**Desktop CO2 laser engraver, 40 W**

**Who needs it and why**
- Small workshops, schools and sign makers engrave and cut wood, leather and acrylic.
- They want an enclosed machine for an ordinary bench, run from a computer, with beam power set at the machine.

**Work**
- Field 300 x 200 mm; beam power 40 W.
- Speed 400 mm/s along the long side, 300 mm/s along the short side.
- Work up to 3 kg. Sheet lies flat; small blocks up to 50 mm across are gripped.
- Occasional objects up to 75 mm tall; refitting with hand tools is acceptable.

**Size and mass**
- At most 1,100 mm wide, 650 mm deep and 300 mm high, lids shut, without hoses.
- At most 25 kg.

**Connections**
- 230 V by IEC C14 inlet; the machine itself draws 300 W.
- USB type B.
- Cooling water by hoses of 8 mm bore; smoke by a 100 mm vent hose.
- The customer's pump and exhaust fan stand outside and switch on and off with the machine.

**Safety and environment**
- Laser Class 1 to IEC 60825-1 when shut.
- Opening the lid to the work, or losing water flow, stops the beam.
- Indoor use. Smoke goes to the vent hose and stays away from the electronics.

**Service**
- The laser source wears out. The owner replaces it with hand tools and leaves the motion system in place.

**Volume and cost**
- 1,500 machines a year.
- Parts and assembly at most €650 a machine.
- Processes and suppliers are open.

---

## What the brief asks of the motion

The long axis must hold 400 mm/s over all 300 mm, so the head turns round outside the field. At 10 m/s² that takes 0.4² / (2 x 10) = 8 mm. I allow 9 mm at each end. The short axis mostly steps between lines and may speed up inside its field: at 5 m/s² it reaches 300 mm/s in 9 mm. It gets 2 mm of overtravel.

The work weighs up to twelve times what a small head does (3 kg against about 0.25 kg), so the work stands still and the light moves.

## Where an 850 mm tube goes

The cost aim rules out a metal, radio-frequency source, which costs more than the whole machine may. That leaves a water-cooled glass tube, 850 x 50 mm for 40 W.

| Choice | Alternative | Why it loses |
|---|---|---|
| Tube across the rear | Front to rear | 850 mm exceeds the 650 mm depth limit |
| 810 mm case with a small box over the tube's end | Case 955 mm wide throughout | At least 0.2 m² more 1 mm steel, 1.6 kg; the box takes 0.4 kg and leaves the bench in front of it free |
| Moving mirrors | Moving bed | (3 + 1) kg x 10 m/s² = 40 N; the X motor holds 31 N |
| One Y motor with a cross shaft | Two Y motors | A second motor and driver cost more, and one can lose steps and skew the gantry |
| One Y rod, wheels at the other end | Two rods | Two rods must be parallel or the bushings bind |

The tube fires left. Mirror 1 turns the beam forward, mirror 2 on the gantry turns it right, and mirror 3 on the head turns it down through a 50.8 mm lens. The focus lies about 3 mm above the bed.

## Keeping the gantry square

The gantry's left end runs on a 10 mm hardened rod in a 55 mm ball bushing. Its right end has one wheel above and one below the side member, and floats sideways. With 10 N at the middle of its 323 mm, the rod sags 10 x 323³ / (48 x 205,000 x 491) = 0.07 mm.

The Y motor drives the right belt directly and the left one through a 5 mm shaft. If the left belt took all 7 N of accelerating force, 364 mm of shaft would twist by 0.02 mm at the belt.

| Axis | Needs | Motor and 20-tooth pulley give |
|---|---|---|
| Y | 1.4 kg x 5 m/s² = 7 N | 0.3 N m / 6.47 mm = 46 N holding; about 18 N at 300 mm/s |
| X | 0.35 kg x 10 m/s² = about 4 N | 0.2 N m / 6.47 mm = 31 N holding; about 9 N at 400 mm/s |

The masses include the rotors. The figures at speed are estimates to be tested. No reducer is needed. At 1/16 step one millimetre is 6,400 / 40.64 = 157.5 steps, so 400 mm/s takes 63 kHz from the controller.

The X head runs on four V rollers in grooves in the beam, and the front pair sits in slots to take up play. Both axes home on slotted optical sensors, 1.5 mm short of hard stops.

## A flat bed that also grips

The bed is 361 x 254 mm, of 1.5 mm aluminium. Studs, screws and sliding jaw are flush, so sheet lies flat. The jaw opens 60 mm against a fixed flange; two springs press with about 9 N shut and 21 N open.

With 30 N over the clamp frame's last studs, 61 mm from a post, the 60 mm strip of bed, less two 3 mm stud holes, sees 24.5 x 61 / 20.3 = 74 MPa, well inside the 193 MPa at which 5052-H32 typically yields.

Four countersunk screws, undone from above, free the bed with its clamp; its posts stay on the floor, outside the field. That leaves 84 mm from floor to focus. With screws from below the owner would have to tip a machine of more than 20 kg. An M4 head is 2.5 mm deep and the bed only 1.5 mm, so the posts are countersunk too. The floor's air slots lie under the front member, where the beam cannot follow.

## Light, smoke and water

The window is 3 mm acrylic, which absorbs this wavelength. Two lid switches sit in cups, 6 mm below the rim, where each is reached by its own tongue on the lid and not by a finger. They are in series with the flow switch in the supply's protect loop; any one darkens the tube. With a single lid switch, one that sticks would let 40 W fire with the lid open. The other two lids are held by screws.

A fire calls for more than the small rocker on the control lid. A latching mushroom-head button on the front wall, in series with the rocker, cuts both mains poles.

Air enters through 20 floor slots (39 cm²) and leaves by a flat duct of about 43 cm² and a 99 mm spigot. A divider separates the electronics, and their fan blows inward to hold smoke back.

## Sheet first, because of 1,500 a year

There are 42 different sheet-metal pieces. If a press tool for each costs €10,000, three years' machines carry 420,000 / 4,500 = €93 apiece, a seventh of the aim. So sheet is laser-cut and bent. Case and lids are 1 mm steel, about 15 kg by estimate; 1.5 mm would add some 7 kg and break the mass limit.

| Pieces | Material | Process and what it asks |
|---|---|---|
| Case, lids, duct, boxes | Steel DC01, 1 mm | Laser, brake, weld, powder; 15 mm laps on cheeks and divider |
| Stage and gantry brackets | Steel DC01, mostly 2 mm | Laser, brake, zinc or black |
| Front and rear members, bed, jaw, head plate, mirror shelf and stand | Aluminium 5052-H32 | Laser, brake; members and bed anodised |
| Side members, beam | Aluminium 6063-T6 | Extruded with screw ports, sawn, tapped |
| Head block, mirror plates, bushing block | Aluminium 6061-T6 | Sawn bar, milled |
| Lens tube, lens cup, mirror plugs | Aluminium 6061-T6 | Turned |
| Y rod | Hardened shaft steel | Cut, soft core tapped |
| Cross shaft, guide rods | Stainless 303 | Bright bar, cut; cross shaft ground |
| Stop sleeves | PVC | Sawn tube |

Motors, MXL belts, pulleys, bearings, optics, tube, supply, switches and connectors are bought.

## Wires and hoses that stay out of the beam

A 12-way flat cable runs along the front wall, then rolls up to the gantry. The 11 kV lead passes the tube shelf through a sealed gland. Hoses are tied behind beads on their barbs. Drain slots in shelf, floor and end box lead a leak away from the electronics. Each lid, the supply and the end box have their own earth wire.

## Built on a table, then tilted in

Once the case has its feet, fan and sockets, the bed goes in. The stage is built and its Y belts are tensioned on a table; it is then tilted in and bolted from below. X motor plate, mirror 2, duct, supply, controller, mirror 1 and tube follow, then the lids and, last, the end box.

To change the tube, the owner removes the end box (four screws), opens the tube lid, frees hoses and leads, undoes two strap screws and draws the tube out to the right. Mirrors and stage stay put. With the work lid shut the tube could still fire, so tube lid and end box each need a switch that cuts the supply's mains; its type and place, clear of water and the 11 kV lead, are still to be worked out.

## Check against the brief

| Target | Verdict |
|---|---|
| Field 300 x 200 mm | Met; travel is 318 x 204 mm between stops |
| 40 W beam | Tube rated 40 W; to be tested at the work |
| Power set at the machine | Built in: a keypad with display on the control lid sends the supply 0 to 5 V; to be tested |
| 400 and 300 mm/s | To be tested; forces suffice by estimate, and Y needs up to 9 mm of its field at each end |
| 3 kg | Strength met, 74 MPa against a yield of 193 MPa; sag to be tested |
| Flat sheet | Met; nothing stands above the bed |
| Grip 50 mm | Met, 60 mm |
| Objects 75 mm tall | Met, 84 mm, with packing to reach focus |
| 1,100 x 650 x 300 mm | Met, 955 x 589 x 268 mm with spigot and stop button |
| 25 kg | 21.5 kg specified, about 23.4 kg by an estimate of the pieces; to be weighed |
| 230 V, 300 W | Supply rated for it; draw to be tested |
| C14, USB B, 8 mm and 100 mm hoses | Met; both sockets are in, barbs are 9 mm with 10 mm beads, the spigot 99 mm |
| Pump and fan switched with the machine | Met, two outlets behind the main rocker |
| Class 1 | Missed until the switches on tube lid and end box are in; then to be tested |
| Beam stops on open lid or lost flow | Built in, with two lid switches in series; to be tested |
| Smoke kept from electronics | To be tested; the divider has a 50 mm port and a gap under the lids |
| Source change | Met with hand tools; the glued high-voltage boot must be sealed anew, and about 850 mm must be free at the right |
| 1,500 a year | Not shown yet; the sheet needs no press tools, but the hours a machine takes at laser, brake, welding and assembly must be worked out |
| €650 | Not costed; glass tube, single Y motor and bent sheet serve it, but parts and assembly must be priced before release |

Trade-offs, of which I accept only the second:
- The lids have no stay. An open front lid leans on the rail 7.6 mm from its hinge, so 50 N at the lip makes 50 x 340 / 7.6 = 2.2 kN and ovals the pivot holes. A knock can drop it on a hand; each front lid needs a stay that also takes this push, its size to be worked out.
- The motors run without encoders, so lost steps go unseen until the next homing.

The model that follows has neither the stays nor the switches on tube lid and end box, and its release waits for both.

design.py (build123d, millimetres) builds the pieces and their assembly, and ends with product, the parts list, where each made piece names the folder of its shop programs. Its other words: bodies: what moves as one, the first standing still; joins: how the copies of a body hold; joints: a tree, each at 0 in the pose drawn; stops: copies that meet at the end of a range; couples: gears, screws, belts and cables; followers: pushed along until they touch; springs: their two ends; cables: drawn only; order: each copy with the way it comes from, and how far; show: about six seconds of the product at work; carries: the load of its use; yearly: how many are made in a year; spec: the ratings, loads, sizes and flows of such a product; drives: what moves each axis; tools: tool points with their payload. Part 1 of 4:

FILE: design.py
"""Desktop CO2 laser engraver, 40 W, 300 x 200 mm: case, lids, XY stage, optics, tube, supply and boards."""

from functools import cache
from math import acos, atan2, cos, degrees, hypot, pi, radians, sin, sqrt, tan

from build123d import *


X, Y, Z = Vector(1, 0, 0), Vector(0, 1, 0), Vector(0, 0, 1)
LOW = (Align.CENTER, Align.CENTER, Align.MIN)
HIGH = (Align.CENTER, Align.CENTER, Align.MAX)
CLEAR = {3: 3.4, 4: 4.5}  # clearance holes
CORE = {3: 2.5, 4: 3.3}  # tap drills
CLINCH_HOLE, SMALL_CLINCH_HOLE, STANDOFF_HOLE, LEAD_IN = 5.4, 4.2, 4.2, 0.5
STUD_FLANGE, STUD_L, LUG_T, LUG_L, NUT_H = (5.5, 0.8), 10, 0.8, 15, 3.2  # weld studs, ring terminals and nuts, M4

# Case
T, PLATE = 1, 2  # sheet of the case, and of the stage's brackets
EDGE_BREAK = (0.2, 0.3)  # least and most, brushed onto the cut edges of case and lids before they are bent
WIDTH, DEPTH, FOOT_H = 810, 500, 20
FLOOR = FOOT_H + T
LEDGE_Z, LEDGE_W, BROW_Z = 205, 16, 235
SLOPE, REAR_SLOPE, RIDGE_Y = 5, 4, 380
RIM_W, RIM_LIP, CORNER_R, LAP = 28, 16, 8, 15
REAR_WALL_Z = 162
BULKHEAD_Y, SHELF_Z, UPSTAND_Z, RAIL_LIP_Z = 398, 149, 180, 237
RAIL_LEAN = 10  # the rail's front leans forward, its foot set back out of the way of the lids' rear edges
DIVIDER_X, DIVIDER_DROP = 530, 18
PORT, PORT_D = (258, 162), 50
BEAM_HOLE_D = 48
STIFFENER_X, STIFFENER_W, STIFFENER_H, STIFFENER_LAP = 261, 50, 11, 12
FEET = [(x, y) for x in (30, WIDTH - 30) for y in (25, DEPTH - 25)]
VENT_Y, VENT_Z, VENT_PITCH, VENT_COUNT, VENT_SIZE = 280, 75, 8, 24, (30, 4)
# Air enters under the front member, where the beam cannot follow it
AIR_SLOT, AIR_SLOTS = (5, 40), [(first + VENT_PITCH * k, 40) for first, count in ((158, 8), (306, 12)) for k in range(count)]
# Slots in the tube shelf, the floor below them and the extension box pass 3 l/min at 2 mm of water, away from the electronics bay
DRAINS, BOX_DRAINS = ([(first + VENT_PITCH * k, y) for k in range(4)] for first, y in ((378, 470), (40, 428)))
BOX_L, BOX_Y, BOX_Z = 145, (400, 485), (150, 228)
BOX_SCREWS = [(y, z) for y in (BOX_Y[0] + 14, BOX_Y[1] - 14) for z in (BOX_Z[0] - 9, BOX_Z[1] + 9)]
TUBE_OPENING = ((408, 478), (158, 224))

# Lids
HINGE_Y, HINGE_DROP, LID_TAIL, LID_OPEN = 338.5, 7, 5.5, 105
LID_GAP, LID_SIDE, LID_RETURN, LID_BACK = 1.5, 14, 12.5, 10
LID_SPLIT = 517.5
WORK_LID_X = (RIM_W + LID_GAP, LID_SPLIT - 1)
CONTROL_LID_X = (LID_SPLIT + 1, WIDTH - RIM_W - LID_GAP)
TUBE_LID_X = (WORK_LID_X[0], CONTROL_LID_X[1])
BLOCK_X, BLOCK_REACH = (WORK_LID_X[1] + LID_GAP, 539), 8
TUBE_HINGE_Y, TUBE_LID_TAIL = 422, 21.5  # far enough back for the open lid to lie well past centre
NOTCH_W, NOTCH_H = 50, 18
CATCH_W, CATCH_Y, LOCK_Z, LOCK_TAB_W = 62, 14, 215, 30
TUBE_LOCK_Z, TUBE_LOCK_HOLE, TUBE_LID_GRIP = 172, 6, (50, 14)
WINDOW_Y, WINDOW_OPENING, PANE, PANE_STUDS = -165, (306, 165), (340, 220, 3), (160, 100)
PANEL_Y, PANEL_OPENING, PANEL, PANEL_STUDS = -168, (172, 130), (202, 160), (93, 72)
OVERLAY, OVERLAY_R, OVERLAY_T, PANEL_PLAY = (PANEL_OPENING[0] - 1, PANEL_OPENING[1] - 1), 11.5, 0.5, 1
# On the panel, from its middle
KEYS = [(x, -2) for x in (-17, 1.5, 20, 43)] + [(x, -21) for x in (-17, 1.5, 20)]
KEY_D = 11
DISPLAY, DISPLAY_SIZE = (2, 40), (45, 23)
ROCKER, ROCKER_CUT, ROCKER_BEZEL = (39, -43), (28, 22), (31, 26)  # KCD4 switch
KEYPAD_CENTRE, KEYPAD_SIZE, KEYPAD_DROP = (10, 16), (98, 90), 9
KEYPAD_POSTS = [(-33, -22), (-33, 54), (53, 54), (53, -20), (10, 13)]
BOLT_D, BOLT_L, BOLT_HANDLE, BOLT_EARS, BOLT_PIN_X, BOLT_PIN_D = 4, 50, 14, (34, 64), 36, 2
PIVOT_PIN, PIN_GROOVE = (5, 35), 0.6  # centre-grooved pin ISO 8742
# Two lid switches stand behind the ledge, about this middle, under the catch that carries the shut lid's weight of 8 N
LID_SWITCH, SWITCH_Z, SWITCH_HOLE, SWITCH_BRACKET = (sum(WORK_LID_X) / 2, 22.5), 184, 8.2, (58, 24)
LID_SWITCHES = [(LID_SWITCH[0] + x, LID_SWITCH[1]) for x in (-9, 9)]
SWITCH_STUDS = [(LID_SWITCH[0] + x, SWITCH_Z - 14) for x in (-22, 22)]
PLUNGER_H, PLUNGER_TRAVEL, PLUNGER_PRESS, SWITCH_L = 3.5, 3, 2, 24  # it closes after 1 mm
GUARD_D, GUARD_BORE, GUARD_H, GUARD_FLOOR = 14, 11, 11, 1.5
BAFFLE_Z, TONGUE_W = 197, 5
ROCKER_DEPTH, ROCKER_BLADES = (18, 9), (14, 11)

# Path of the light
LIGHT_Z, LIGHT_X, TUBE_Y = 195, 52, 445
TUBE_X, TUBE_L, TUBE_D, NECK_D, NECK_L, CAP_L = 85, 850, 50, 22, 75, 14
BARB_AT, BARB_OFF, BARB_L, ELECTRODE_AT, ELECTRODE_D = 45, (26, 23), 30, 30, 2
HOSE_D, HOSE_LAP, BARB_D, BEAD_D, TIE_AT = 11, 12, 9, 10, 8  # hose of 8 mm bore, tied behind a bead
STRAP_X, STRAP_W, STRAP_T, STRAP_R, STRAP_HOLES = (230, 700), 20, 1.5, 29, 39
LINER_W, LINER_BORE, LINER_WALL = 24, 49, 6
HOOK_SHOULDER = (5.5, 2)  # DIN 923 M4
MIRROR_D, MIRROR_T, MIRROR_LIP = 20, 3, 1
MOUNT_W, MOUNT_T, CELL_T, MOUNT_GAP, PLUG_D = 36, 8, 10, 3, 22
PUSH_SPOTS, PULL_SPOTS, POST_SCREWS = [(13, 13), (-13, 13), (-13, -13)], [(0, 14.5), (-14.5, 0)], (-8, 8)
POST_FRONT = MIRROR_LIP - CELL_T - MOUNT_GAP
SHELF_TOP = 170  # top of the mirror shelves, and underside of the head plate
STAND_X, STAND_Y, STAND_FOOT = (18, 70), (428, 474), 18
STAND_SCREWS = [(x, STAND_Y[1] + 11) for x in (40, 60)]  # both behind the open tube lid

GANTRY_Y, HEAD_X = 317, 200
HOME_Y, HOME_X, TRAVEL_Y, TRAVEL_X = 325, 136, 200, 300
# Beyond the field the head needs 8 mm to turn round from 400 mm/s; Y stops within it. The home sensors trip short of the stops.
OVERTRAVEL_Y, OVERTRAVEL_X, HOME_TRIP = 2, 9, 1.5
FRAME_Z, FRAME_Y = (80, 143), (72, 395)  # the faces of the two webs that look at each other
FRONT_X, FRONT_W, REAR_X, REAR_W = (45, 524), 54, (34, 524), 24
SIDE_X, SIDE_W, SIDE_Z, SIDE_WALL, SIDE_PORTS = (92.5, 485.5), 25, (90, 130), 2, (96, 124)
FRONT_BOLTS, REAR_BOLTS = [(130, 28), (420, 28)], [(112, 383), (465, 383)]
SUPPORT_L, SUPPORT_W = 36, 22
ROD_X, ROD_Z, ROD_D = 66, 127, 10
SHAFT_Y, SHAFT_Z, SHAFT_D, SHAFT_X = 42, 104, 5, (60, 443)
Y_BELT_X, Y_MOTOR_X, Y_BEARING_X, COUPLING_X, COUPLING = (ROD_X, 513), 497, 79, 444, (14, 22)
MOTOR_W, MOTOR_HOLES, MOTOR_PILOT, MOTOR_SHAFT, X_MOTOR_L, Y_MOTOR_L = 42.3, 31, 22, 24, 34, 38  # NEMA 17
MOTOR_PATTERN = (MOTOR_HOLES, MOTOR_HOLES)
TEETH, PITCH, BELT_W = 20, 2.032, 6  # MXL
PULLEY_R, BELT_BACK, BELT_TIP, FLANGE_D, HUB_SCREW = 6.2, 6.85, 5.7, 17, 8
YOKE_GAP, YOKE_W, YOKE_L, IDLER_BACK, TENSION_SCREWS = 9, 18, 17.5, 25, (-4, 4)
CLAMP_SIZE, CLAMP_SCREWS, CLAMP_TEETH = (16, 26), (-5, 5), 13

# Gantry: y counts from the middle of the beam
BUSH, BUSH_SEAT = (19, 55), 19.03  # LM10LUU, set in retaining compound
BLOCK_W, BLOCK_FRONT, GANTRY_Z = 24, -19, 141
BLOCK_SCREWS = [(ROD_X + x, y) for x in (-8.5, 8.5) for y in (-12, 17)]
BEAM_X, BEAM_W, BEAM_Z, BEAM_WALL, GROOVE_Z, GROOVE = (85, 501), 36, (144, 166), 2, 150.5, 2.5
BEAM_PORTS = [(y, 161.5) for y in (-14, 14)]
X_MOTOR_X, X_BELT_Z, X_STOP_Z, X_STOP_TAP = 31, 155, 158, 9
MOTOR_PLATE_X, MOTOR_PLATE_Y = (8, 68), 27
SHELF_X, SHELF_FRONT, SHELF_SCREWS = (6, 62), -84, [(18, 156), (50, 156)]
REACH = -45  # from the beam to the lens
WHEEL, WHEEL_X = (4, 13, 5), 496  # bearing 624
WHEEL_Z = (SIDE_Z[1] + WHEEL[1] / 2, SIDE_Z[0] - WHEEL[1] / 2 - 0.04)
LEFT_CLAMP_Y = 2
RIGHT_CLAMP_Y = LEFT_CLAMP_Y - CLAMP_TEETH * PITCH  # a whole number of teeth ahead
BOARD_T, BOARD_R, SCREW_HOLE, BOARD_SPACER = 1.6, 1.5, 3.2, 4
SENSOR_EYE = 6  # the light of a home sensor, above its board
SENSOR_X, SENSOR_Z, SENSOR_SIZE, SENSOR_HOLES, SENSOR_OPTO = 74, 154.5, (14, 40), [(0, -2), (0, 6)], (0, -13.5)
GANTRY_BOARD, GANTRY_BOARD_SIZE, GANTRY_BOARD_HOLES, GANTRY_OPTO = (38, 163), (60, 32), [(-24, 10), (24, 10)], (-3, -3)

# Head: x counts from the lens
CARRIAGE_Z, CARRIAGE = 140, (80, 60)
TAB_T, TAB_SCREWS = 3, [(-7, -23), (7, -23)]
ROLLER_D, ROLLER_H = 16, 5
ROLLERS = [(x, y) for y in (-24, 24) for x in (-33, 33)]
HEAD_POSTS, HEAD_POST_AF, SPACER = [(-19, -24), (19, -24), (0, 24)], 5, (3.2, 5, 6.5)
HEAD_BLOCK, HEAD_PLATE_W, HEAD_SEAT, ENTRY_D = (38, 36), 50, 2.1, 12
HEAD_PUSH_SPOTS, HEAD_PULL_SPOTS = [(13, 13), (-13, 13), (0, -14.5)], [(14.5, 0), (-14.5, 0)]
HEAD_BLOCK_SCREWS, LENS_SEAT_D = [(-14, REACH + y) for y in (-11, 11)], 12.2
LENS_D, LENS_T, LENS_Z, BORE_D, NECK_THREAD, CUP_THREAD, BARREL_AF, CUP_D = 12, 2, 155, 10, 14, 16, 17, 20

# Bed and duct
BED_X, BED_Y, BED_Z, BED_T, BED_LIP = (108, 469), (76, 330), 102, 1.5, 12
BED_POSTS, POST_AF = [(x, y) for x in (121, 456) for y in (92, 314)], 8
SUNK_HEAD = (8, 2.48)  # countersunk M4: diameter and depth
CLAMP_X, CLAMP_Y, CLAMP_BORDER, JAW_W, JAW_H, JAW_TRAVEL = (168, 368), (146, 244), 10, 38, 19, 60
JAW_GRIP = (80, 18)
TRAY_X, TRAY_Y, TRAY_LIP = (132, 404), (86, 288), 18
TRAY_SCREWS = [(x, y) for x in (141, 395) for y in (100, 120, 258, 278)]
GUIDE_X, GUIDE_Z, GUIDE_D = (154, 382), 90, 6
JAW_BUSH_D, JAW_BUSH_WALL, JAW_BUSH_L = 8, 0.8, 78
DUCT_X, DUCT_Z, DUCT_Y = (165, 365), (108, 132), 331
DUCT_SCREWS = [(x, z) for x in (DUCT_X[0] + 25, DUCT_X[1] - 25) for z in (DUCT_Z[0] - 9, DUCT_Z[1] + 9)]
EXHAUST_X, EXHAUST_Z, EXHAUST_DEPTH, EXHAUST_EAR = (160, 370), (44, 154), 26, 15
EXHAUST_SCREWS = [(x, z) for x in (EXHAUST_X[0] - 8, EXHAUST_X[1] + 8) for z in (EXHAUST_Z[0] + 15, EXHAUST_Z[1] - 15)]
SPIGOT_D, SPIGOT_L = 99, 36  # takes a 100 mm vent hose
LAMP_X, LAMP_Z, LAMP = 258, 222, (300, 12, 8)

# Electrics and water
SUPPLY_AT, SUPPLY, SUPPLY_HOLES, HV_OUTLET = (669, 315), (144, 180, 91), (120, 150), (40, 60)
CONTROLLER_AT, CONTROLLER, CONTROLLER_HOLES, CONTROLLER_Y, CONTROLLER_GAP = (588, 135), (96, 76), (88, 68), 204, 8
BRACKET_SCREWS = [(213, 104), (213, 166)]
FAN_AT, FAN, FAN_HOLES = (600, 85), (80, 25), 71.5  # 80 mm fan; it blows inward, and keeps smoke out of the electronics bay
INLET_AT, INLET_CUT, INLET_HOLES = (765, 60), (27.5, 31.5), 36  # IEC C14 with fuse
OUTLETS_AT, OUTLET_CUT, OUTLET_HOLES = [(695, 55), (695, 105)], (32.5, 25), 40  # IEC C13
SOCKET_DEPTH, BLADE_L, POLE_OFFSET = 22, 7, 7
USB_AT, USB_CUT, USB_HOLES, USB_DEPTH = (120, 150), (13, 12), 30, 30  # USB type B
STOP_AT, STOP_D, STOP_L, STOP_LABEL = (756, 110), 22, 45, (60, 1)  # stop button on the front wall
EARTH_POST_AT, WORK_EARTH, CONTROL_EARTH, TUBE_EARTH, TUBE_CLIP_Y, BOND_Z = (765, 115), (500, -5), (750, -58), (745, 45), 12, 205
WATER_X, WATER_Z, WATER_THREAD = (420, 470), 55, 12
GROMMET_HOLE, CLIP, LOCK_WASHER_T = 20, (20, 12, 8), 0.5
MAINS_LANE, KEYPAD_LANE, CLIP_Y = 742, 633, -24
# The flat cable crosses the floor along the front wall, where the beam cannot reach it with the bed out
FLAT_LANE, FLAT_CLIPS = 14, [(x, 17) for x in (60, 460)]
SHELF_GROMMETS = [(x, 413) for x in WATER_X]
SHELF_GLANDS, GLAND_THREAD = [(660, 480), (732, 480)], 12  # the shelf's only holes over the electronics bay but for the strap posts', and both are sealed
SWITCH_LANE_Z = 152
DIVIDER_GROMMETS = [(90, 50), (440, 110)]


def top(y):
    """Height of the case's top at y."""
    return BROW_Z + min(y, RIDGE_Y) * tan(radians(SLOPE)) - max(y - RIDGE_Y, 0) * tan(radians(REAR_SLOPE))


def at(point, z=Z, x=None):
    """The place at a point, with its z axis (and its x axis) as given."""
    z = Vector(z).normalized()
    return Location(Plane(origin=point, z_dir=z, x_dir=x if x is not None else Y if abs(z.X) > 0.9 else X - z * z.X))


def middle(span):
    return (span[0] + span[1]) / 2


def length(span):
    return span[1] - span[0]


def corners(size, centre=(0, 0)):
    """The four corners of a rectangle."""
    return [(centre[0] + i * size[0] / 2, centre[1] + j * size[1] / 2) for i, j in ((-1, -1), (-1, 1), (1, 1), (1, -1))]


HINGE_Z = top(HINGE_Y) - HINGE_DROP / cos(radians(SLOPE))
TUBE_HINGE_Z = top(TUBE_HINGE_Y) - HINGE_DROP / cos(radians(REAR_SLOPE))
LID_SHUT = Location((0, HINGE_Y, HINGE_Z), (SLOPE, 0, 0))
LID_UP = Location((0, HINGE_Y, HINGE_Z), (SLOPE - LID_OPEN, 0, 0))
TUBE_LID_SHUT = Location((0, TUBE_HINGE_Y, TUBE_HINGE_Z), (-REAR_SLOPE, 0, 0))


def rail_front():
    """The rail's front corner stands where its rounded edge stops the open lids."""
    angle, edge = radians(LID_OPEN), 2 * T
    centre = (HINGE_DROP + edge + 0.02 - (HINGE_DROP - edge) * cos(angle)) / sin(angle)
    return (LID_SHUT * Pos(0, centre - edge * tan(radians(90 - SLOPE + RAIL_LEAN) / 2), HINGE_DROP)).position.Y


def tube_lid_open():
    """The angle at which the tube lid meets the rail's rear edge."""
    y = BULKHEAD_Y - 2 * T
    ahead, above = TUBE_HINGE_Y - y, top(y) - 2 * T / cos(radians(REAR_SLOPE)) - TUBE_HINGE_Z
    return round(degrees(atan2(ahead, above) + acos((HINGE_DROP + 2 * T + 0.02) / hypot(ahead, above))) + REAR_SLOPE, 1)


RAIL_Y = rail_front()
RAIL_FACE = [(RAIL_Y + (top(RAIL_Y) - RAIL_LIP_Z) * tan(radians(RAIL_LEAN)), RAIL_LIP_Z), (RAIL_Y, top(RAIL_Y))]


def on_lid(y, z, lid=LID_SHUT):
    """A point of the case's side view, counted from a shut lid's hinge."""
    point = (lid.inverse() * Pos(0, y, z)).position
    return point.Y, point.Z


# ---- Features that many pieces share


def parallel(line, t):
    """The line that runs t to the left of a line of points."""
    points = [Vector(*p) for p in line]
    sides = [Z.cross(b - a).normalized() for a, b in zip(points, points[1:])]
    sides = [sides[0], *((a + b) / (1 + a.dot(b)) for a, b in zip(sides, sides[1:])), sides[-1]]
    return [((p + side * t).X, (p + side * t).Y) for p, side in zip(points, sides)]


def strip(plane, line, t=T, radii=None):
    """The section of bent sheet. The metal lies left of the line (right of it, if t is negative); radii are inside ones."""
    points = [Vector(*p) for p in line]
    outside = [(b - a).cross(c - b).Z * t > 0 for a, b, c in zip(points, points[1:], points[2:])]
    radii, other = radii or [abs(t)] * len(outside), parallel(line, t)
    with BuildSketch(plane) as section:
        with BuildLine():
            FilletPolyline(*line, radius=[r + abs(t) * out for r, out in zip(radii, outside)])
            FilletPolyline(*other, radius=[r + abs(t) * (not out) for r, out in zip(radii, outside)])
            Line(line[0], other[0])
            Line(line[-1], other[-1])
        make_face()
    return section.sketch


def fold(axis, span, line, t=T, radii=None):
    """Bent sheet of one section, along an axis. The line is in (y, z) along X, (x, z) along Y and (x, y) along Z."""
    plane = {"X": Plane.YZ.offset(span[0]), "Y": Plane.XZ.offset(-span[1]), "Z": Plane.XY.offset(span[0])}[axis]
    extrude(strip(plane, line, t, radii), amount=length(span), dir=plane.z_dir)


def flat(plane, outline, t=T, radius=0):
    """Flat stock of an outline, from the plane along its normal."""
    with BuildSketch(plane) as blank:
        Polygon(*outline, align=None)
        if radius:
            fillet(blank.vertices(), radius)
    extrude(blank.sketch, amount=t, dir=plane.z_dir)


def slab(xs, ys, zs, mode=Mode.ADD):
    """A box between spans."""
    with Locations((middle(xs), middle(ys), middle(zs))):
        Box(abs(length(xs)), abs(length(ys)), abs(length(zs)), mode=mode)


def flange(a, b, out, up, leg, t=T, reliefs=(True, True)):
    """Bends a flange from the sheet. a to b is the outer corner line; the sheet runs toward it along out, the flange leaves along up."""
    a, b = Vector(a), Vector(b)
    along, span = (b - a).normalized(), (b - a).length
    face = Plane(origin=a - up * 0.01, x_dir=along, z_dir=up)
    inward = -face.y_dir.dot(out)
    with BuildSketch(face) as room:
        with Locations((span / 2, 0)):
            Rectangle(span, 4 * t + 0.2)
        with Locations(*[(x, inward * t) for x, cut in zip((-t / 2, span + t / 2), reliefs) if cut] or [(span / 2, 0)]):
            if any(reliefs):
                SlotOverall(4.4 * t, t, rotation=90)
    extrude(room.sketch, amount=t + 0.02, dir=up, mode=Mode.SUBTRACT)
    section = Plane(origin=a, x_dir=out, z_dir=out.cross(up))
    extrude(strip(section, [(-3.5 * t, 0), (0, 0), (0, leg)], t), amount=span, dir=along)


def holes(plane, spots, d, depth=T):
    """Round holes through the sheet that lies on a plane."""
    with Locations(plane), Locations(*spots):
        Hole(d / 2, depth + 0.01)


def windows(plane, spots, size, radius, depth=T):
    """Cut-outs with round corners; slots, if the radius is half the width."""
    with BuildSketch(plane) as cut:
        with Locations(*spots):
            if 2 * radius == min(size):
                SlotOverall(max(size), min(size), rotation=90 * (size[1] > size[0]))
            else:
                RectangleRounded(*size, radius)
    extrude(cut.sketch, amount=depth + 0.01, both=True, mode=Mode.SUBTRACT)


def blind(places, d, depth):
    """Blind holes down the z axes of places, with the drill's point."""
    with Locations(*places):
        Cylinder(d / 2, depth, align=HIGH, mode=Mode.SUBTRACT)
        with Locations((0, 0, -depth)):
            Cone(0, d / 2, d / 2 * tan(radians(31)), align=HIGH, mode=Mode.SUBTRACT)


def tapped(places, d, depth, drilled=None):
    blind(places, CORE[d], drilled or depth + 3)
    with Locations(*places):
        Cylinder(d / 2, depth, align=HIGH, mode=Mode.SUBTRACT)


def sunk(*places):
    """Seats for countersunk M4 screws, whose heads end flush with the places."""
    with Locations(*places):
        Cone(1, 2 + SUNK_HEAD[1], 1 + SUNK_HEAD[1], align=HIGH, mode=Mode.SUBTRACT)


def turned(profile):
    """A body of revolution about z, from a list of (radius, z)."""
    with BuildSketch(Plane.XZ) as section:
        Polygon(*profile, align=None)
    revolve(section.sketch, Axis.Z)


def hexagon(across, z0, z1, mode=Mode.ADD):
    with BuildSketch(Plane.XY.offset(z0)) as section:
        RegularPolygon(across / 2, 6, major_radius=False)
    extrude(section.sketch, amount=z1 - z0, mode=mode)


def level(z):
    return Plane.XY.offset(z)


def side(x):
    """The plane at x, in (y, z)."""
    return Plane.YZ.offset(x)


def wall(y):
    """The plane at y, in (x, z); its normal points to the front."""
    return Plane.XZ.offset(-y)


# ---- Case: one weldment, drawn from its front left corner on the bench

RIM_LINE = [(0, LEDGE_Z - 3), (0, BROW_Z), (RIDGE_Y, top(RIDGE_Y)), (DEPTH, top(DEPTH)), (DEPTH, REAR_WALL_Z)]
SUPPLY_SCREWS = corners(SUPPLY_HOLES, SUPPLY_AT)
INLET_SCREWS = [(INLET_AT[0] + s * INLET_HOLES / 2, INLET_AT[1]) for s in (-1, 1)]
OUTLET_SCREWS = [(x + s * OUTLET_HOLES / 2, z) for x, z in OUTLETS_AT for s in (-1, 1)]
USB_SCREWS = [(USB_AT[0] + s * USB_HOLES / 2, USB_AT[1]) for s in (-1, 1)]
FAN_SCREWS = corners((FAN_HOLES, FAN_HOLES), FAN_AT)
TUBE_POSTS = [(x, TUBE_Y + s * STRAP_HOLES) for x in STRAP_X for s in (-1, 1)]
LOCK_X = middle(CONTROL_LID_X)


def make_tub():
    """Floor, front wall with its ledge, and rear wall."""
    with BuildPart() as tub:
        fold("X", (0, WIDTH), [(0, RIM_LINE[0][1]), (0, FOOT_H), (DEPTH, FOOT_H), (DEPTH, REAR_WALL_Z)])
        fold("X", (RIM_W, WIDTH - RIM_W), [(0, LEDGE_Z - 6), (0, LEDGE_Z), (LEDGE_W - 3, LEDGE_Z)], -T)
        slab((RIM_W, WIDTH - RIM_W), (LEDGE_W - 4, LEDGE_W), (LEDGE_Z - T, LEDGE_Z))
        # Tab for the control lid's lock screw
        flange(*[(LOCK_X + s * LOCK_TAB_W / 2, CATCH_Y + 2 * T, LEDGE_Z - T) for s in (-1, 1)], Y, Z, 18)
        holes(wall(CATCH_Y + 2 * T), [(LOCK_X, LOCK_Z)], CLINCH_HOLE)
        holes(wall(0), [STOP_AT], STOP_D + 0.4)
        # Floor
        holes(level(FLOOR), FEET, CLINCH_HOLE)
        holes(level(FLOOR), BED_POSTS + SUPPLY_SCREWS, CLEAR[4])
        holes(level(FLOOR), FRONT_BOLTS + REAR_BOLTS, 10)
        windows(level(FLOOR), AIR_SLOTS + DRAINS, AIR_SLOT, AIR_SLOT[0] / 2)
        # Rear wall
        rear = wall(DEPTH)
        windows(rear, [(middle(DUCT_X), middle(DUCT_Z))], (length(DUCT_X) + 3, length(DUCT_Z) + 1), 0.5)
        holes(rear, DUCT_SCREWS + EXHAUST_SCREWS, 2.7)
        holes(rear, [(x, SHAFT_Z) for x in Y_BELT_X], 11)  # a key reaches the tension screws
        holes(rear, [(x, WATER_Z) for x in WATER_X], WATER_THREAD + 0.4)
        windows(rear, [INLET_AT], INLET_CUT, 2)
        windows(rear, OUTLETS_AT, OUTLET_CUT, 2)
        holes(rear, INLET_SCREWS + OUTLET_SCREWS, 2.2)
        holes(rear, [EARTH_POST_AT], CLEAR[4])
        holes(rear, FAN_SCREWS, 5.2)
        for step in range(-4, 5):
            windows(rear, [(FAN_AT[0], FAN_AT[1] + 8 * step)], (round(2 * sqrt(38**2 - (8 * step) ** 2)), 5), 2.5)
    return tub.part


def cheek(x, inward):
    """A side plate with three laps that are spot welded inside the tub."""
    front, rear, under = LEDGE_Z - 7, SHELF_Z - 6, parallel(RIM_LINE, -T)
    with BuildSketch(side(min(x, x + inward * T))) as blank:
        Polygon((4, FLOOR + 3), (4, front + 2), (T, front + 2), *under[1:4], (DEPTH - T, rear + 2), (DEPTH - 4, rear + 2), (DEPTH - 4, FLOOR + 3),
            align=None)
        fillet([v for v in blank.vertices() if v.Y > BROW_Z - 5 and abs(v.X - RIDGE_Y) > 5], CORNER_R)
    extrude(blank.sketch, amount=T, dir=X)
    flange((x, 5, FLOOR), (x, DEPTH - 5, FLOOR), -Z, X * inward, LAP, reliefs=(False, False))
    flange((x, T, FLOOR + 4), (x, T, front), -Y, X * inward, LAP, reliefs=(False, False))
    flange((x, DEPTH - T, FLOOR + 4), (x, DEPTH - T, rear), Y, X * inward, LAP, reliefs=(False, False))


def make_left_cheek():
    with BuildPart() as left:
        cheek(0, 1)
    return left.part


def make_right_cheek():
    with BuildPart() as right:
        cheek(WIDTH, -1)
        outside = side(WIDTH)
        windows(outside, [(middle(TUBE_OPENING[0]), middle(TUBE_OPENING[1]))], (length(TUBE_OPENING[0]), length(TUBE_OPENING[1])), 3)
        holes(outside, BOX_SCREWS, CLINCH_HOLE)
        windows(outside, [(VENT_Y + VENT_PITCH * (k - (VENT_COUNT - 1) / 2), VENT_Z) for k in range(VENT_COUNT)], VENT_SIZE[::-1], VENT_SIZE[1] / 2)
        windows(outside, [USB_AT], USB_CUT, 1)
        holes(outside, USB_SCREWS, CLEAR[3])
    return right.part


def rim(edge, outward, front_pivot):
    """The strip that caps a cheek, with two lips on its inner edge that carry the lids' pivots."""
    fold("X", sorted((edge, edge + outward * RIM_W)), RIM_LINE, -T, [CORNER_R, T, CORNER_R])
    for (y0, y1), lid in (((32, RIDGE_Y - 16), LID_SHUT), ((RIDGE_Y + 19, DEPTH - 32), TUBE_LID_SHUT)):
        flange((edge, y0, top(y0)), (edge, y1, top(y1)), X * -outward, -Plane(lid).z_dir, RIM_LIP)
    holes(side(edge), [(HINGE_Y, HINGE_Z)], front_pivot)
    holes(side(edge), [(TUBE_HINGE_Y, TUBE_HINGE_Z)], CLINCH_HOLE)


def make_left_rim():
    with BuildPart() as left:
        rim(RIM_W, -1, BOLT_D + 0.3)
    return left.part


def make_right_rim():
    with BuildPart() as right:
        rim(WIDTH - RIM_W, 1, CLINCH_HOLE)
    return right.part


def make_bulkhead():
    """The rail between the lids, the wall behind the work bay and the shelf under the tube, in one sheet."""
    rail = [*RAIL_FACE, (RIDGE_Y, top(RIDGE_Y)), (BULKHEAD_Y, top(BULKHEAD_Y)), (BULKHEAD_Y, LIGHT_Z)]
    shelf = [(BULKHEAD_Y, top(BULKHEAD_Y) - 4), (BULKHEAD_Y, SHELF_Z), (DEPTH - 2 * T, SHELF_Z), (DEPTH - 2 * T, UPSTAND_Z)]
    with BuildPart() as bulkhead:
        fold("X", (RIM_W, WIDTH - RIM_W), rail, -T)
        fold("X", (T, WIDTH - T), shelf, -T)
        holes(wall(BULKHEAD_Y), [(LIGHT_X, LIGHT_Z)], BEAM_HOLE_D)
        holes(level(SHELF_Z), SHELF_GROMMETS, GROMMET_HOLE)
        holes(level(SHELF_Z), SHELF_GLANDS, GLAND_THREAD + 0.2)
        holes(level(SHELF_Z), TUBE_POSTS, 4)
        windows(level(SHELF_Z), DRAINS, AIR_SLOT, AIR_SLOT[0] / 2)
        holes(level(SHELF_Z), STAND_SCREWS, CLINCH_HOLE)
        holes(wall(DEPTH - T), [(WIDTH / 2, TUBE_LOCK_Z)], CLINCH_HOLE)
    return bulkhead.part


def make_divider():
    """The wall between work bay and electronics bay; it braces the rail behind the hinge block. The X belt is tensioned through its port."""
    edge = [(y, top(y) - DIVIDER_DROP) for y in (LEDGE_W + 20, RAIL_Y - 20)]
    front, rear, under = LEDGE_Z - 7, SHELF_Z - 6, RAIL_LIP_Z - 1
    foot = RAIL_FACE[0][0] + T
    brace = [(foot, under), *[(y, top(y) - T / cos(radians(SLOPE))) for y in (foot, RIDGE_Y, BULKHEAD_Y - 3)], (BULKHEAD_Y - T, top(BULKHEAD_Y) - 3)]
    outline = [(4, FLOOR + 3), (4, front + 2), (edge[0][0] - 18, front + 2), (edge[0][0] - 18, edge[0][1] - 4), (edge[0][0], edge[0][1] - 3),
        (edge[1][0], edge[1][1] - 3),
               (edge[1][0] + 4, under), *brace, (BULKHEAD_Y - T, SHELF_Z - T), (DEPTH - 4, SHELF_Z - T), (DEPTH - 4, FLOOR + 3)]
    with BuildPart() as divider:
        flat(side(DIVIDER_X), outline)
        flange((DIVIDER_X, 5, FLOOR), (DIVIDER_X, DEPTH - 5, FLOOR), -Z, X, LAP, reliefs=(False, False))
        flange((DIVIDER_X, T, FLOOR + 4), (DIVIDER_X, T, front), -Y, X, LAP, reliefs=(False, False))
        flange((DIVIDER_X, DEPTH - T, FLOOR + 4), (DIVIDER_X, DEPTH - T, rear), Y, X, LAP, reliefs=(False, False))
        flange(*[(DIVIDER_X, y, top(y) - DIVIDER_DROP) for y in (edge[0][0] + 2, edge[1][0] - 2)], Plane(LID_SHUT).z_dir, X, LAP,
            reliefs=(False, False))
        holes(side(DIVIDER_X), [PORT], PORT_D)
        holes(side(DIVIDER_X), BRACKET_SCREWS, CLINCH_HOLE)
        holes(side(DIVIDER_X), DIVIDER_GROMMETS, GROMMET_HOLE)
    return divider.part


BLOCK_MITRE = RAIL_LEAN - SLOPE
BLOCK_BACK = on_lid(*RAIL_FACE[1])[0] + HINGE_DROP * tan(radians(BLOCK_MITRE))


def make_hinge_block():
    """Solid steel, welded to the rail between the two front lids, and reamed for the dowel on which both turn; drawn from their hinge line."""
    back = [(BLOCK_BACK - z * tan(radians(BLOCK_MITRE)), z) for z in (-HINGE_DROP, HINGE_DROP)]
    with BuildPart() as block:
        flat(side(BLOCK_X[0]), [(-BLOCK_REACH, -HINGE_DROP), *back, (-BLOCK_REACH, HINGE_DROP)], length(BLOCK_X))
        holes(side(BLOCK_X[0]), [(0, 0)], PIVOT_PIN[0], length(BLOCK_X))
    return block.part


def make_stiffener():
    """A hat section under the floor."""
    half, out = STIFFENER_W / 2, STIFFENER_W / 2 + STIFFENER_LAP
    with BuildPart() as hat:
        fold("Y", (0, DEPTH - 4), [(-out, -T), (-half, -T), (-half, -STIFFENER_H), (half, -STIFFENER_H), (half, -T), (out, -T)])
    return hat.part


def make_frame_support():
    """A Z on the floor under each corner of the frame, drawn from its bolt"""
    web, drop = SUPPORT_W - 9, FLOOR - FRAME_Z[0]
    with BuildPart() as support:
        fold("X", (-SUPPORT_L / 2, SUPPORT_L / 2), [(web - SUPPORT_W, 0), (web, 0), (web, drop + PLATE), (web + SUPPORT_W, drop + PLATE)], -PLATE)
        holes(Plane.XY, [(0, 0)], CLEAR[4] + 1, PLATE)
    return support.part


def make_extension_hood():
    """Top, sides and end of the box over the tube's anode end."""
    (y0, y1), (z0, z1) = BOX_Y, BOX_Z
    with BuildPart() as hood:
        fold("X", (3, BOX_L - 2.2), [(y0, z0), (y0, z1), (y1, z1), (y1, z0)], -T)
        for y in (y0, y1 - T):
            slab((0, BOX_L - 0.2), (y, y + T), (z0, z1 - 3))
        fold("Y", (y0 + 2.2, y1 - 2.2), [(BOX_L - 6, z1), (BOX_L, z1), (BOX_L, z0)], -T)
        slab((BOX_L - T, BOX_L), (y0 + T + 0.2, y1 - T - 0.2), (z0, z1 - 3))
        flange((0, y0 + 4, z1 - T), (0, y1 - 4, z1 - T), -X, Z, 18, reliefs=(False, False))
        holes(side(0), BOX_SCREWS[1::2], CLEAR[4])
    return hood.part


def make_extension_floor():
    """Welded into the hood"""
    with BuildPart() as floor:
        fold("Y", (BOX_Y[0] + T, BOX_Y[1] - T), [(0, BOX_Z[0] - 17), (0, BOX_Z[0] + T), (BOX_L - T, BOX_Z[0] + T)], -T)
        holes(side(0), BOX_SCREWS[::2], CLEAR[4])
        windows(level(BOX_Z[0]), BOX_DRAINS, AIR_SLOT, AIR_SLOT[0] / 2)
    return floor.part


def duct_half(face, up, inset):
    """A shallow channel with a flange at its rear end; the two halves lap and are spot welded."""
    x0, x1, leg = DUCT_X[0] + inset, DUCT_X[1] - inset, face - up * (length(DUCT_Z) - 3)
    fold("Y", (DUCT_Y, DEPTH - 2), [(x0, leg), (x0, face), (x1, face), (x1, leg)], -up * T)
    fold("X", (x0 + 3, x1 - 3), [(DEPTH - 5, face), (DEPTH, face), (DEPTH, face + up * 16)], -up * T)
    holes(wall(DEPTH), [spot for spot in DUCT_SCREWS if (spot[1] - face) * up > 0], 4)


def make_duct_top():
    with BuildPart() as half:
        duct_half(DUCT_Z[1], 1, 0)
    return half.part


def make_duct_bottom():
    with BuildPart() as half:
        duct_half(DUCT_Z[0], -1, T)
    return half.part


SPIGOT_AT = (middle(EXHAUST_X), DEPTH + EXHAUST_DEPTH - T, middle(EXHAUST_Z))


def make_exhaust_box():
    """Covers the duct's mouth and leads it to the spigot. The fan draws on it, so its joints leak inward only"""
    (x0, x1), (z0, z1), back = EXHAUST_X, EXHAUST_Z, DEPTH + EXHAUST_DEPTH
    with BuildPart() as box:
        fold("Z", (z0 + 2.2, z1 - 2.2), [(x0, back - 6), (x0, back), (x1, back), (x1, back - 6)], -T)
        for x, out in zip(EXHAUST_X, (-1, 1)):
            fold("Z", EXHAUST_Z, [(x, back - 3), (x, DEPTH + T), (x + out * EXHAUST_EAR, DEPTH + T)], -out * T)
        fold("X", (x0 + 2.2, x1 - 2.2), [(back - 6, z0), (back, z0), (back, z1), (back - 6, z1)])
        for z in (z0, z1 - T):
            slab((x0 + T + 0.2, x1 - T - 0.2), (DEPTH, back - 3), (z, z + T))
        holes(wall(back), [SPIGOT_AT[::2]], SPIGOT_D + 0.1)
        holes(wall(DEPTH), EXHAUST_SCREWS, 4)
    return box.part


def make_exhaust_spigot():
    """Rolled, and welded into the exhaust box"""
    with BuildPart() as spigot:
        Cylinder(SPIGOT_D / 2, SPIGOT_L, align=LOW)
        Hole(SPIGOT_D / 2 - T)
    return spigot.part


# ---- Lids, each drawn from its hinge line

UNDER = HINGE_DROP - T  # a lid's inner face
LIP_Z = LEDGE_Z + LID_GAP
LID_LINE = [on_lid(LID_RETURN, LIP_Z), on_lid(0, LIP_Z), on_lid(0, BROW_Z), (LID_TAIL - 2.5, HINGE_DROP)]
SIDE_START = LID_LINE[2][0] + 26
PANE_SPOTS = [(middle(WORK_LID_X) + i * PANE_STUDS[0], WINDOW_Y + j * PANE_STUDS[1]) for i in (-1, 0, 1) for j in (-1, 1)]
PANEL_AT = (middle(CONTROL_LID_X), PANEL_Y)
PANEL_SPOTS = corners((2 * PANEL_STUDS[0], 2 * PANEL_STUDS[1]))


def lid_side(x, outward, start, end, pivot=None, reliefs=(True, False)):
    """A lid's side flange; at the hinge it has a round ear with the pivot hole."""
    flange((x, start, HINGE_DROP), (x, end, HINGE_DROP), X * outward, -Z, LID_SIDE, reliefs=reliefs)
    if pivot:
        with BuildSketch(side(min(x, x - outward * T))) as ear:
            Circle(4.9)
        extrude(ear.sketch, amount=T)
        holes(side(x), [(0, 0)], pivot)


def front_lid(span, back):
    """Top, rounded front lip with its return and finger notch, and the rear flange."""
    fold("X", span, LID_LINE, -T, [T, CORNER_R, T])
    fold("X", back, [(0, HINGE_DROP), (LID_TAIL, HINGE_DROP), (LID_TAIL, HINGE_DROP - LID_BACK)], -T)
    lip = Plane(LID_SHUT.inverse() * wall(0).location)
    x, foot = middle(span), LIP_Z + 2.5
    with BuildSketch(lip) as notch:
        with BuildLine():
            Polyline((x - NOTCH_W / 2, foot), (x - NOTCH_W / 2, LEDGE_Z), (x + NOTCH_W / 2, LEDGE_Z), (x + NOTCH_W / 2, foot))
            ThreePointArc((x + NOTCH_W / 2, foot), (x, LIP_Z + NOTCH_H), (x - NOTCH_W / 2, foot))
        make_face()
    extrude(notch.sketch, amount=LID_RETURN + 1, both=True, mode=Mode.SUBTRACT)


def make_work_lid():
    x0, x1 = WORK_LID_X
    with BuildPart() as lid:
        front_lid(WORK_LID_X, (x0 + 3, x1 - 3))
        lid_side(x0, -1, SIDE_START, LID_LINE[3][0], BOLT_D + 0.3)
        lid_side(x1, 1, SIDE_START, LID_LINE[3][0], 5.3)
        windows(level(HINGE_DROP), [(middle(WORK_LID_X), WINDOW_Y)], WINDOW_OPENING, 12)
    return lid.part


def make_control_lid():
    (x0, x1), step, notch = CONTROL_LID_X, BLOCK_X[1] + LID_GAP, -BLOCK_REACH - 2
    with BuildPart() as lid:
        front_lid(CONTROL_LID_X, (step + 3, x1 - 3))
        slab((x0, step), (notch, LID_TAIL), (0, HINGE_DROP), Mode.SUBTRACT)
        lid_side(x0, -1, SIDE_START, notch - 6, reliefs=(True, True))
        lid_side(step, -1, notch + T, LID_LINE[3][0], 5.3)
        lid_side(x1, 1, SIDE_START, LID_LINE[3][0], 5.3)
        windows(level(HINGE_DROP), [PANEL_AT], PANEL_OPENING, 12)
    return lid.part


def make_tube_lid():
    """Covers the top and the back of the tube bay; it is lifted by a lip under its lock screw."""
    (x0, x1), start = TUBE_LID_X, 2.5 - TUBE_LID_TAIL
    corner, foot = on_lid(DEPTH, top(DEPTH), TUBE_LID_SHUT), on_lid(DEPTH, REAR_WALL_Z + LID_GAP, TUBE_LID_SHUT)
    with BuildPart() as lid:
        fold("X", TUBE_LID_X, [(start, HINGE_DROP), corner, foot], -T, [CORNER_R])
        fold("X", (x0 + 3, x1 - 3), [(-TUBE_LID_TAIL, HINGE_DROP - LID_BACK), (-TUBE_LID_TAIL, HINGE_DROP), (0, HINGE_DROP)], -T)
        lid_side(x0, -1, start, corner[0] - 26, 5.3, (False, True))
        lid_side(x1, 1, start, corner[0] - 26, 5.3, (False, True))
        skirt = Plane(TUBE_LID_SHUT.inverse() * wall(DEPTH).location)
        holes(skirt, [(WIDTH / 2, TUBE_LOCK_Z)], TUBE_LOCK_HOLE)
        grip = [skirt.from_local_coords((WIDTH / 2 + s * TUBE_LID_GRIP[0] / 2, REAR_WALL_Z + LID_GAP, T)) for s in (-1, 1)]
        flange(*grip, -skirt.y_dir, -skirt.z_dir, TUBE_LID_GRIP[1])
    return lid.part


def make_catch():
    """The plate behind a finger notch, spot welded under the lid, with a slot for a lock screw; the shut lid stands on its two feet."""
    corner = on_lid(CATCH_Y, top(CATCH_Y) - T / cos(radians(SLOPE)))
    with BuildPart() as catch:
        fold("X", (-CATCH_W / 2, CATCH_W / 2), [on_lid(CATCH_Y, LEDGE_Z), corner, (corner[0] + LAP, UNDER)], -T)
        face = Plane(LID_SHUT.inverse() * wall(CATCH_Y).location)
        windows(face, [(0, LOCK_Z)], (11, CLEAR[4]), CLEAR[4] / 2)
        windows(face, [(0, LEDGE_Z)], (LOCK_TAB_W + 4, 5), 1)
    return catch.part


SWITCH_SEAT = SWITCH_Z + GUARD_FLOOR


def make_baffle():
    """Spot welded behind the work lid's catch. It shuts the slot and the gap under it against the light, and its two tongues work the lid switches"""
    y0, y1, half = CATCH_Y + T, LID_SWITCH[1] - T / 2, TONGUE_W / 2
    line, tip = [(y0, BROW_Z - 4), (y0, LEDGE_Z + y1 - y0), (y1, LEDGE_Z), (y1, BAFFLE_Z)], SWITCH_SEAT + PLUNGER_H - PLUNGER_PRESS
    with BuildPart() as baffle:
        fold("X", (-CATCH_W / 2, CATCH_W / 2), [on_lid(*point) for point in line])
        for x in [x - LID_SWITCH[0] for x, _ in LID_SWITCHES]:
            flat(Plane(LID_SHUT.inverse() * wall(y1 + T).location),
                [(x - half, tip), (x + half, tip), (x + half, BAFFLE_Z + 2), (x - half, BAFFLE_Z + 2)], T, 1)
    return baffle.part


def make_switch_bracket():
    """Carries the lid switches, whose height is set in two slots"""
    (x, y), (wide, high), slot = LID_SWITCH, SWITCH_BRACKET, STUD_FLANGE[0] + 0.3
    with BuildPart() as bracket:
        fold("X", (x - wide / 2, x + wide / 2), [(T, SWITCH_Z - high), (T, SWITCH_Z), (y + GUARD_D / 2 + 1, SWITCH_Z)], -BED_T)
        holes(level(SWITCH_Z), LID_SWITCHES, SWITCH_HOLE, BED_T)
        windows(wall(T), SWITCH_STUDS, (slot, slot + 4), slot / 2, BED_T)
    return bracket.part


def make_switch_guard():
    """A cup round the plunger, which lies 6 mm below its rim: the baffle's tongue reaches it, a finger or a sheet does not"""
    with BuildPart() as guard:
        turned([(SWITCH_HOLE / 2, 0), (GUARD_D / 2, 0), (GUARD_D / 2, GUARD_H - LEAD_IN), (GUARD_D / 2 - LEAD_IN, GUARD_H),
            (GUARD_BORE / 2 + LEAD_IN, GUARD_H), (GUARD_BORE / 2, GUARD_H - LEAD_IN), (GUARD_BORE / 2, GUARD_FLOOR), (SWITCH_HOLE / 2, GUARD_FLOOR)])
    return guard.part


def make_window():
    with BuildPart() as pane:
        with BuildSketch():
            RectangleRounded(*PANE[:2], 8)
        extrude(amount=PANE[2])
        holes(Plane.XY, [(x - middle(WORK_LID_X), y - WINDOW_Y) for x, y in PANE_SPOTS], STUD_FLANGE[0] + 1, PANE[2])
    return pane.part


def make_bolt_bracket():
    """Two ears that guide the work lid's spring bolt."""
    with BuildPart() as bracket:
        fold("Y", (-9, 4), [(BOLT_EARS[0], -4.5), (BOLT_EARS[0], UNDER), (BOLT_EARS[1], UNDER), (BOLT_EARS[1], -4.5)], -T)
        for x in BOLT_EARS:
            holes(side(x), [(0, 0)], BOLT_D + 0.3)
    return bracket.part


BOLT_X, BOLT_BEND = RIM_W - 4, 6


def make_spring_bolt():
    """The work lid's left pivot; drawn back by its handle, it frees that side, and the lid slides off the dowel at its right."""
    with BuildPart() as bolt:
        with BuildLine():
            FilletPolyline((0, 0), (BOLT_L, 0), (BOLT_L, -BOLT_HANDLE), radius=BOLT_BEND)
        with BuildSketch(Plane.YZ):
            Circle(BOLT_D / 2)
        sweep()
        holes(Plane.XZ, [(BOLT_PIN_X - BOLT_X, 0)], BOLT_PIN_D, BOLT_D)
    return bolt.part


# Springs: wire, outside diameter, active coils, free length, fitted length
BOLT_SPRING = (0.6, 5.6, 25, 34, BOLT_EARS[1] - T - BOLT_PIN_X - BOLT_PIN_D / 2)  # solid before the bolt can leave its ear
MIRROR_SPRING = (0.6, 5.4, 5, 11, 7.5)
CLAMP_SPRING = (0.7, 8.4, 44, 160, CLAMP_Y[1] - JAW_W - TRAY_Y[0] - T)


def coil(wire, outer, coils, free, fitted):
    with BuildPart() as spring:
        Cylinder(outer / 2, fitted, align=LOW)
        Hole(outer / 2 - wire)
    return spring.part


def make_bolt_spring():
    return coil(*BOLT_SPRING)


def make_mirror_spring():
    return coil(*MIRROR_SPRING)


def make_clamp_spring():
    return coil(*CLAMP_SPRING)


def panel_openings(rocker):
    holes(Plane.XY, KEYS, KEY_D + PANEL_PLAY)
    windows(Plane.XY, [DISPLAY], (DISPLAY_SIZE[0] + PANEL_PLAY, DISPLAY_SIZE[1] + PANEL_PLAY), 1)
    windows(Plane.XY, [ROCKER], rocker, 0.5)


def make_panel():
    """Carries keypad and rocker behind the control lid's opening."""
    with BuildPart() as panel:
        with BuildSketch():
            RectangleRounded(*PANEL, 5)
        extrude(amount=T)
        panel_openings(ROCKER_CUT)
        holes(Plane.XY, PANEL_SPOTS, STUD_FLANGE[0] + 0.3)
        holes(Plane.XY, KEYPAD_POSTS, STANDOFF_HOLE)
    return panel.part


def make_overlay():
    with BuildPart() as overlay:
        with BuildSketch():
            RectangleRounded(*OVERLAY, OVERLAY_R)
        extrude(amount=OVERLAY_T)
        panel_openings((ROCKER_BEZEL[0] + PANEL_PLAY, ROCKER_BEZEL[1] + PANEL_PLAY))
    return overlay.part


# ---- Frame of the stage

SIDE_SCREWS = [(x, z) for x in SIDE_X for z in SIDE_PORTS]
Y_IDLER_Y = FRAME_Y[1] - IDLER_BACK
FLAG_X = GANTRY_BOARD[0] - GANTRY_OPTO[0]
FLAG_SCREWS = [(FLAG_X + 11, y) for y in (FRAME_Y[1] - 17, FRAME_Y[1] - 8)]


def member(span, back, width, bolts):
    """A channel that opens to the front, with the holes for rod, side members and two clinch nuts, which are pressed in through the top flange."""
    fold("X", span, [(back - width, FRAME_Z[0]), (back, FRAME_Z[0]), (back, FRAME_Z[1]), (back - width, FRAME_Z[1])], PLATE)
    holes(wall(back), SIDE_SCREWS + [(ROD_X, ROD_Z)], CLEAR[4], PLATE)
    holes(level(FRAME_Z[0]), bolts, CLINCH_HOLE, PLATE)
    holes(level(FRAME_Z[1]), bolts, 10, PLATE)


def make_front_member():
    """Houses the Y motor and the cross shaft"""
    with BuildPart() as front:
        member(FRONT_X, FRAME_Y[0], FRONT_W, FRONT_BOLTS)
        # The belts' windows and two holes let a key reach the set screws from the work bay.
        windows(wall(FRAME_Y[0]), [(Y_BELT_X[0] + 3, SHAFT_Z), (Y_BELT_X[1] - 3, SHAFT_Z)], (17, 19), 2, PLATE)
        holes(wall(FRAME_Y[0]), [(COUPLING_X + x, SHAFT_Z) for x in COUPLING_SCREWS], 6, PLATE)
    return front.part


def make_rear_member():
    with BuildPart() as rear:
        back = FRAME_Y[1] + PLATE
        member(REAR_X, back, REAR_W, REAR_BOLTS)
        windows(wall(back), [(middle(DUCT_X), middle(DUCT_Z))], (length(DUCT_X) + 4, length(DUCT_Z) + 2), 2, PLATE)
        holes(wall(back), [(x, SHAFT_Z + z) for x in Y_BELT_X for z in TENSION_SCREWS], CLEAR[3], PLATE)
        holes(level(FRAME_Z[1]), FLAG_SCREWS, SMALL_CLINCH_HOLE, PLATE)
    return rear.part

def side_section():
    """A box with a screw port in its top and its bottom wall."""
    height, port = length(SIDE_Z), length(SIDE_PORTS) / 2
    with BuildSketch() as section:
        RectangleRounded(SIDE_W, height, 1)
        RectangleRounded(SIDE_W - 2 * SIDE_WALL, height - 2 * SIDE_WALL, 1, mode=Mode.SUBTRACT)
        with Locations((0, -port), (0, port)):
            Circle(4)
        with Locations((0, -port - 2.5), (0, port + 2.5)):
            Rectangle(8, 5)
        with Locations((0, -port), (0, port)):
            Circle(CORE[4] / 2, mode=Mode.SUBTRACT)
        Rectangle(1.6, 2 * port, mode=Mode.SUBTRACT)
    return section.sketch


PORT_THREAD = 13


def make_side_member():
    with BuildPart() as rail:
        extrude(side_section(), amount=length(FRAME_Y))
        for z in (0, length(FRAME_Y)):
            holes(level(z), [(0, port - middle(SIDE_Z)) for port in SIDE_PORTS], 4, PORT_THREAD)
    return rail.part


END_THREAD = 11


def tap_ends(long, d):
    tapped([at((0, 0, 0), -Z), at((0, 0, long))], d, END_THREAD)


def round_bar(d, long):
    Cylinder(d / 2, long, align=LOW)
    chamfer(edges().filter_by(GeomType.CIRCLE), LEAD_IN)


def make_y_rod():
    with BuildPart() as rod:
        round_bar(ROD_D, length(FRAME_Y))
        tap_ends(length(FRAME_Y), 4)
    return rod.part


SLEEVE_D, SLEEVE_BORE = 14, ROD_D + 0.1
SLEEVE_L = HOME_Y - TRAVEL_Y + BLOCK_FRONT - OVERTRAVEL_Y - FRAME_Y[0]


def make_stop_sleeve():
    """Rigid, so that the gantry stops before the flag can strike its sensor."""
    with BuildPart() as sleeve:
        Cylinder(SLEEVE_D / 2, SLEEVE_L, align=LOW)
        Hole(SLEEVE_BORE / 2)
    return sleeve.part


def make_cross_shaft():
    """Takes the Y motor's torque to the left belt"""
    with BuildPart() as shaft:
        round_bar(SHAFT_D, length(SHAFT_X))
    return shaft.part


COUPLING_SCREWS = (-6, 6)


def make_coupling():
    """Joins the Y motor's rear shaft to the cross shaft"""
    with BuildPart() as coupling:
        Cylinder(COUPLING[0] / 2, COUPLING[1])
        Hole(SHAFT_D / 2)
        chamfer(coupling.edges().filter_by(GeomType.CIRCLE), LEAD_IN)
        with Locations(*[at((0, 0, z), X) for z in COUPLING_SCREWS]):
            Cylinder(1.5, COUPLING[0], align=LOW, mode=Mode.SUBTRACT)
    return coupling.part


def shaft_bracket(x, toward, hold_x, front, half):
    """An angle on the front member's web, held by a side member's screws."""
    web = FRAME_Y[0] - PLATE
    fold("Z", (SHAFT_Z - half, SIDE_PORTS[1] + 7), [(hold_x + toward * 11, web), (x, web), (x, front)], toward * PLATE)
    holes(wall(web), [(hold_x, z) for z in SIDE_PORTS], CLEAR[4], PLATE)


def make_y_motor_bracket():
    """Has the NEMA 17 pilot and screw pattern"""
    with BuildPart() as bracket:
        shaft_bracket(Y_MOTOR_X + PLATE, -1, SIDE_X[1], SHAFT_Y - 21, 19.5)
        holes(side(Y_MOTOR_X), [(SHAFT_Y, SHAFT_Z)], MOTOR_PILOT + 0.3, PLATE)
        holes(side(Y_MOTOR_X), corners(MOTOR_PATTERN, (SHAFT_Y, SHAFT_Z)), CLEAR[3], PLATE)
    return bracket.part


SHAFT_BEARING, BEARING_SEAT = (5, 16, 5), 15.985  # F625ZZ, pressed in


def make_bearing_bracket():
    """Carries the cross shaft's far end"""
    with BuildPart() as bracket:
        shaft_bracket(Y_BEARING_X, 1, SIDE_X[0], SHAFT_Y - 14, 15)
        holes(side(Y_BEARING_X), [(SHAFT_Y, SHAFT_Z)], BEARING_SEAT, PLATE)
    return bracket.part


def make_idler_yoke():
    """Holds an idler; two sprung screws in its back pull the belt tight"""
    half = YOKE_GAP / 2 + PLATE
    with BuildPart() as yoke:
        fold("Y", (-YOKE_W / 2, YOKE_W / 2), [(-5, -half), (YOKE_L, -half), (YOKE_L, half), (-5, half)], PLATE, [1, 1])
        holes(Plane.XY, [(0, 0)], 3.2, half)
        holes(side(YOKE_L), [(y, 0) for y in TENSION_SCREWS], SMALL_CLINCH_HOLE, PLATE)
    return yoke.part


def make_y_flag():
    """Enters the Y home sensor, and is set to the middle of its gap in two slots"""
    y0, y1, z = FRAME_Y[1] - 22, FRAME_Y[1] - 3, FRAME_Z[1]
    tip, eye = HOME_Y + OVERTRAVEL_Y - HOME_TRIP + MOTOR_PLATE_Y + BOARD_SPACER + BOARD_T + SENSOR_EYE, GANTRY_BOARD[1] + GANTRY_OPTO[1]
    with BuildPart() as flag:
        fold("Y", (y0, y1), [(FLAG_X + 17, z), (FLAG_X - PLATE / 2, z), (FLAG_X - PLATE / 2, z + 7)], -PLATE)
        flat(side(FLAG_X - PLATE / 2), [(y0, z + 7), (y1, z + 7), (y0 + 6, eye + 4), (tip, eye + 4), (tip, eye - 4), (y0, eye - 6)], PLATE)
        windows(level(z), FLAG_SCREWS, (6, CLEAR[3]), CLEAR[3] / 2, PLATE)
    return flag.part


# ---- Gantry, drawn from the middle of its beam

BELT_TOP = SHAFT_Z + BELT_BACK
BLOCK_Y = (BLOCK_FRONT, BLOCK_FRONT + BUSH[1])
X_IDLER_X = BEAM_X[1] - IDLER_BACK
MOTOR_PLATE_Z = GANTRY_Z + PLATE
BLOCK_THREAD, BLOCK_DRILL, CLAMP_THREAD, CLAMP_DRILL = 5, 6, 5.6, 6.4


def make_bushing_block():
    """Holds the ball bushing under the gantry's left end; the left Y belt is clamped beneath it."""
    with BuildPart() as block:
        slab((ROD_X - BLOCK_W / 2, ROD_X + BLOCK_W / 2), BLOCK_Y, (BELT_TOP, GANTRY_Z))
        holes(wall(0), [(ROD_X, ROD_Z)], BUSH_SEAT, BUSH[1])
        chamfer(block.edges().filter_by(GeomType.CIRCLE).sort_by(Axis.Y)[-1], LEAD_IN)
        tapped([at((x, y, GANTRY_Z)) for x, y in BLOCK_SCREWS], 3, BLOCK_THREAD, BLOCK_DRILL)
        tapped([at((ROD_X + x, LEFT_CLAMP_Y, BELT_TOP), -Z) for x in CLAMP_SCREWS], 3, CLAMP_THREAD, CLAMP_DRILL)
    return block.part


def beam_section():
    """An open channel round the X belt, with a roller groove in each flank and two screw ports; in (y, z)."""
    (z0, z1), half, inner = BEAM_Z, BEAM_W / 2, BEAM_W / 2 - GROOVE - BEAM_WALL
    port_y, port_z = BEAM_PORTS[1]
    flank = [(half, z1), (half, GROOVE_Z + GROOVE), (half - GROOVE, GROOVE_Z), (half, GROOVE_Z - GROOVE), (half, z0), (inner + 2, z0),
        (inner + 2, z0 + 2), (inner, z0 + 4),
             (inner, port_z - 4.5), (port_y - 3, port_z - 2), (port_y - 3, z1 - BEAM_WALL)]
    with BuildSketch() as section:
        Polygon(*flank, *[(-y, z) for y, z in flank[::-1]], align=None)
        fillet(section.vertices().group_by(Axis.Y)[-1], 4)
        with Locations(*BEAM_PORTS):
            Circle(CORE[3] / 2, mode=Mode.SUBTRACT)
        with Locations(*[Location((y * (1 - 2 / port_y), z - 2), 45 * y / port_y) for y, z in BEAM_PORTS]):
            Rectangle(6, 1.2, mode=Mode.SUBTRACT)
    return section.sketch


# The head's rear standoff meets a spacer at each end of its travel
X_STOP_REACH = OVERTRAVEL_X + HEAD_POST_AF / sqrt(3) + SPACER[1] / 2
X_STOPS = (HOME_X - X_STOP_REACH, HOME_X + TRAVEL_X + X_STOP_REACH)
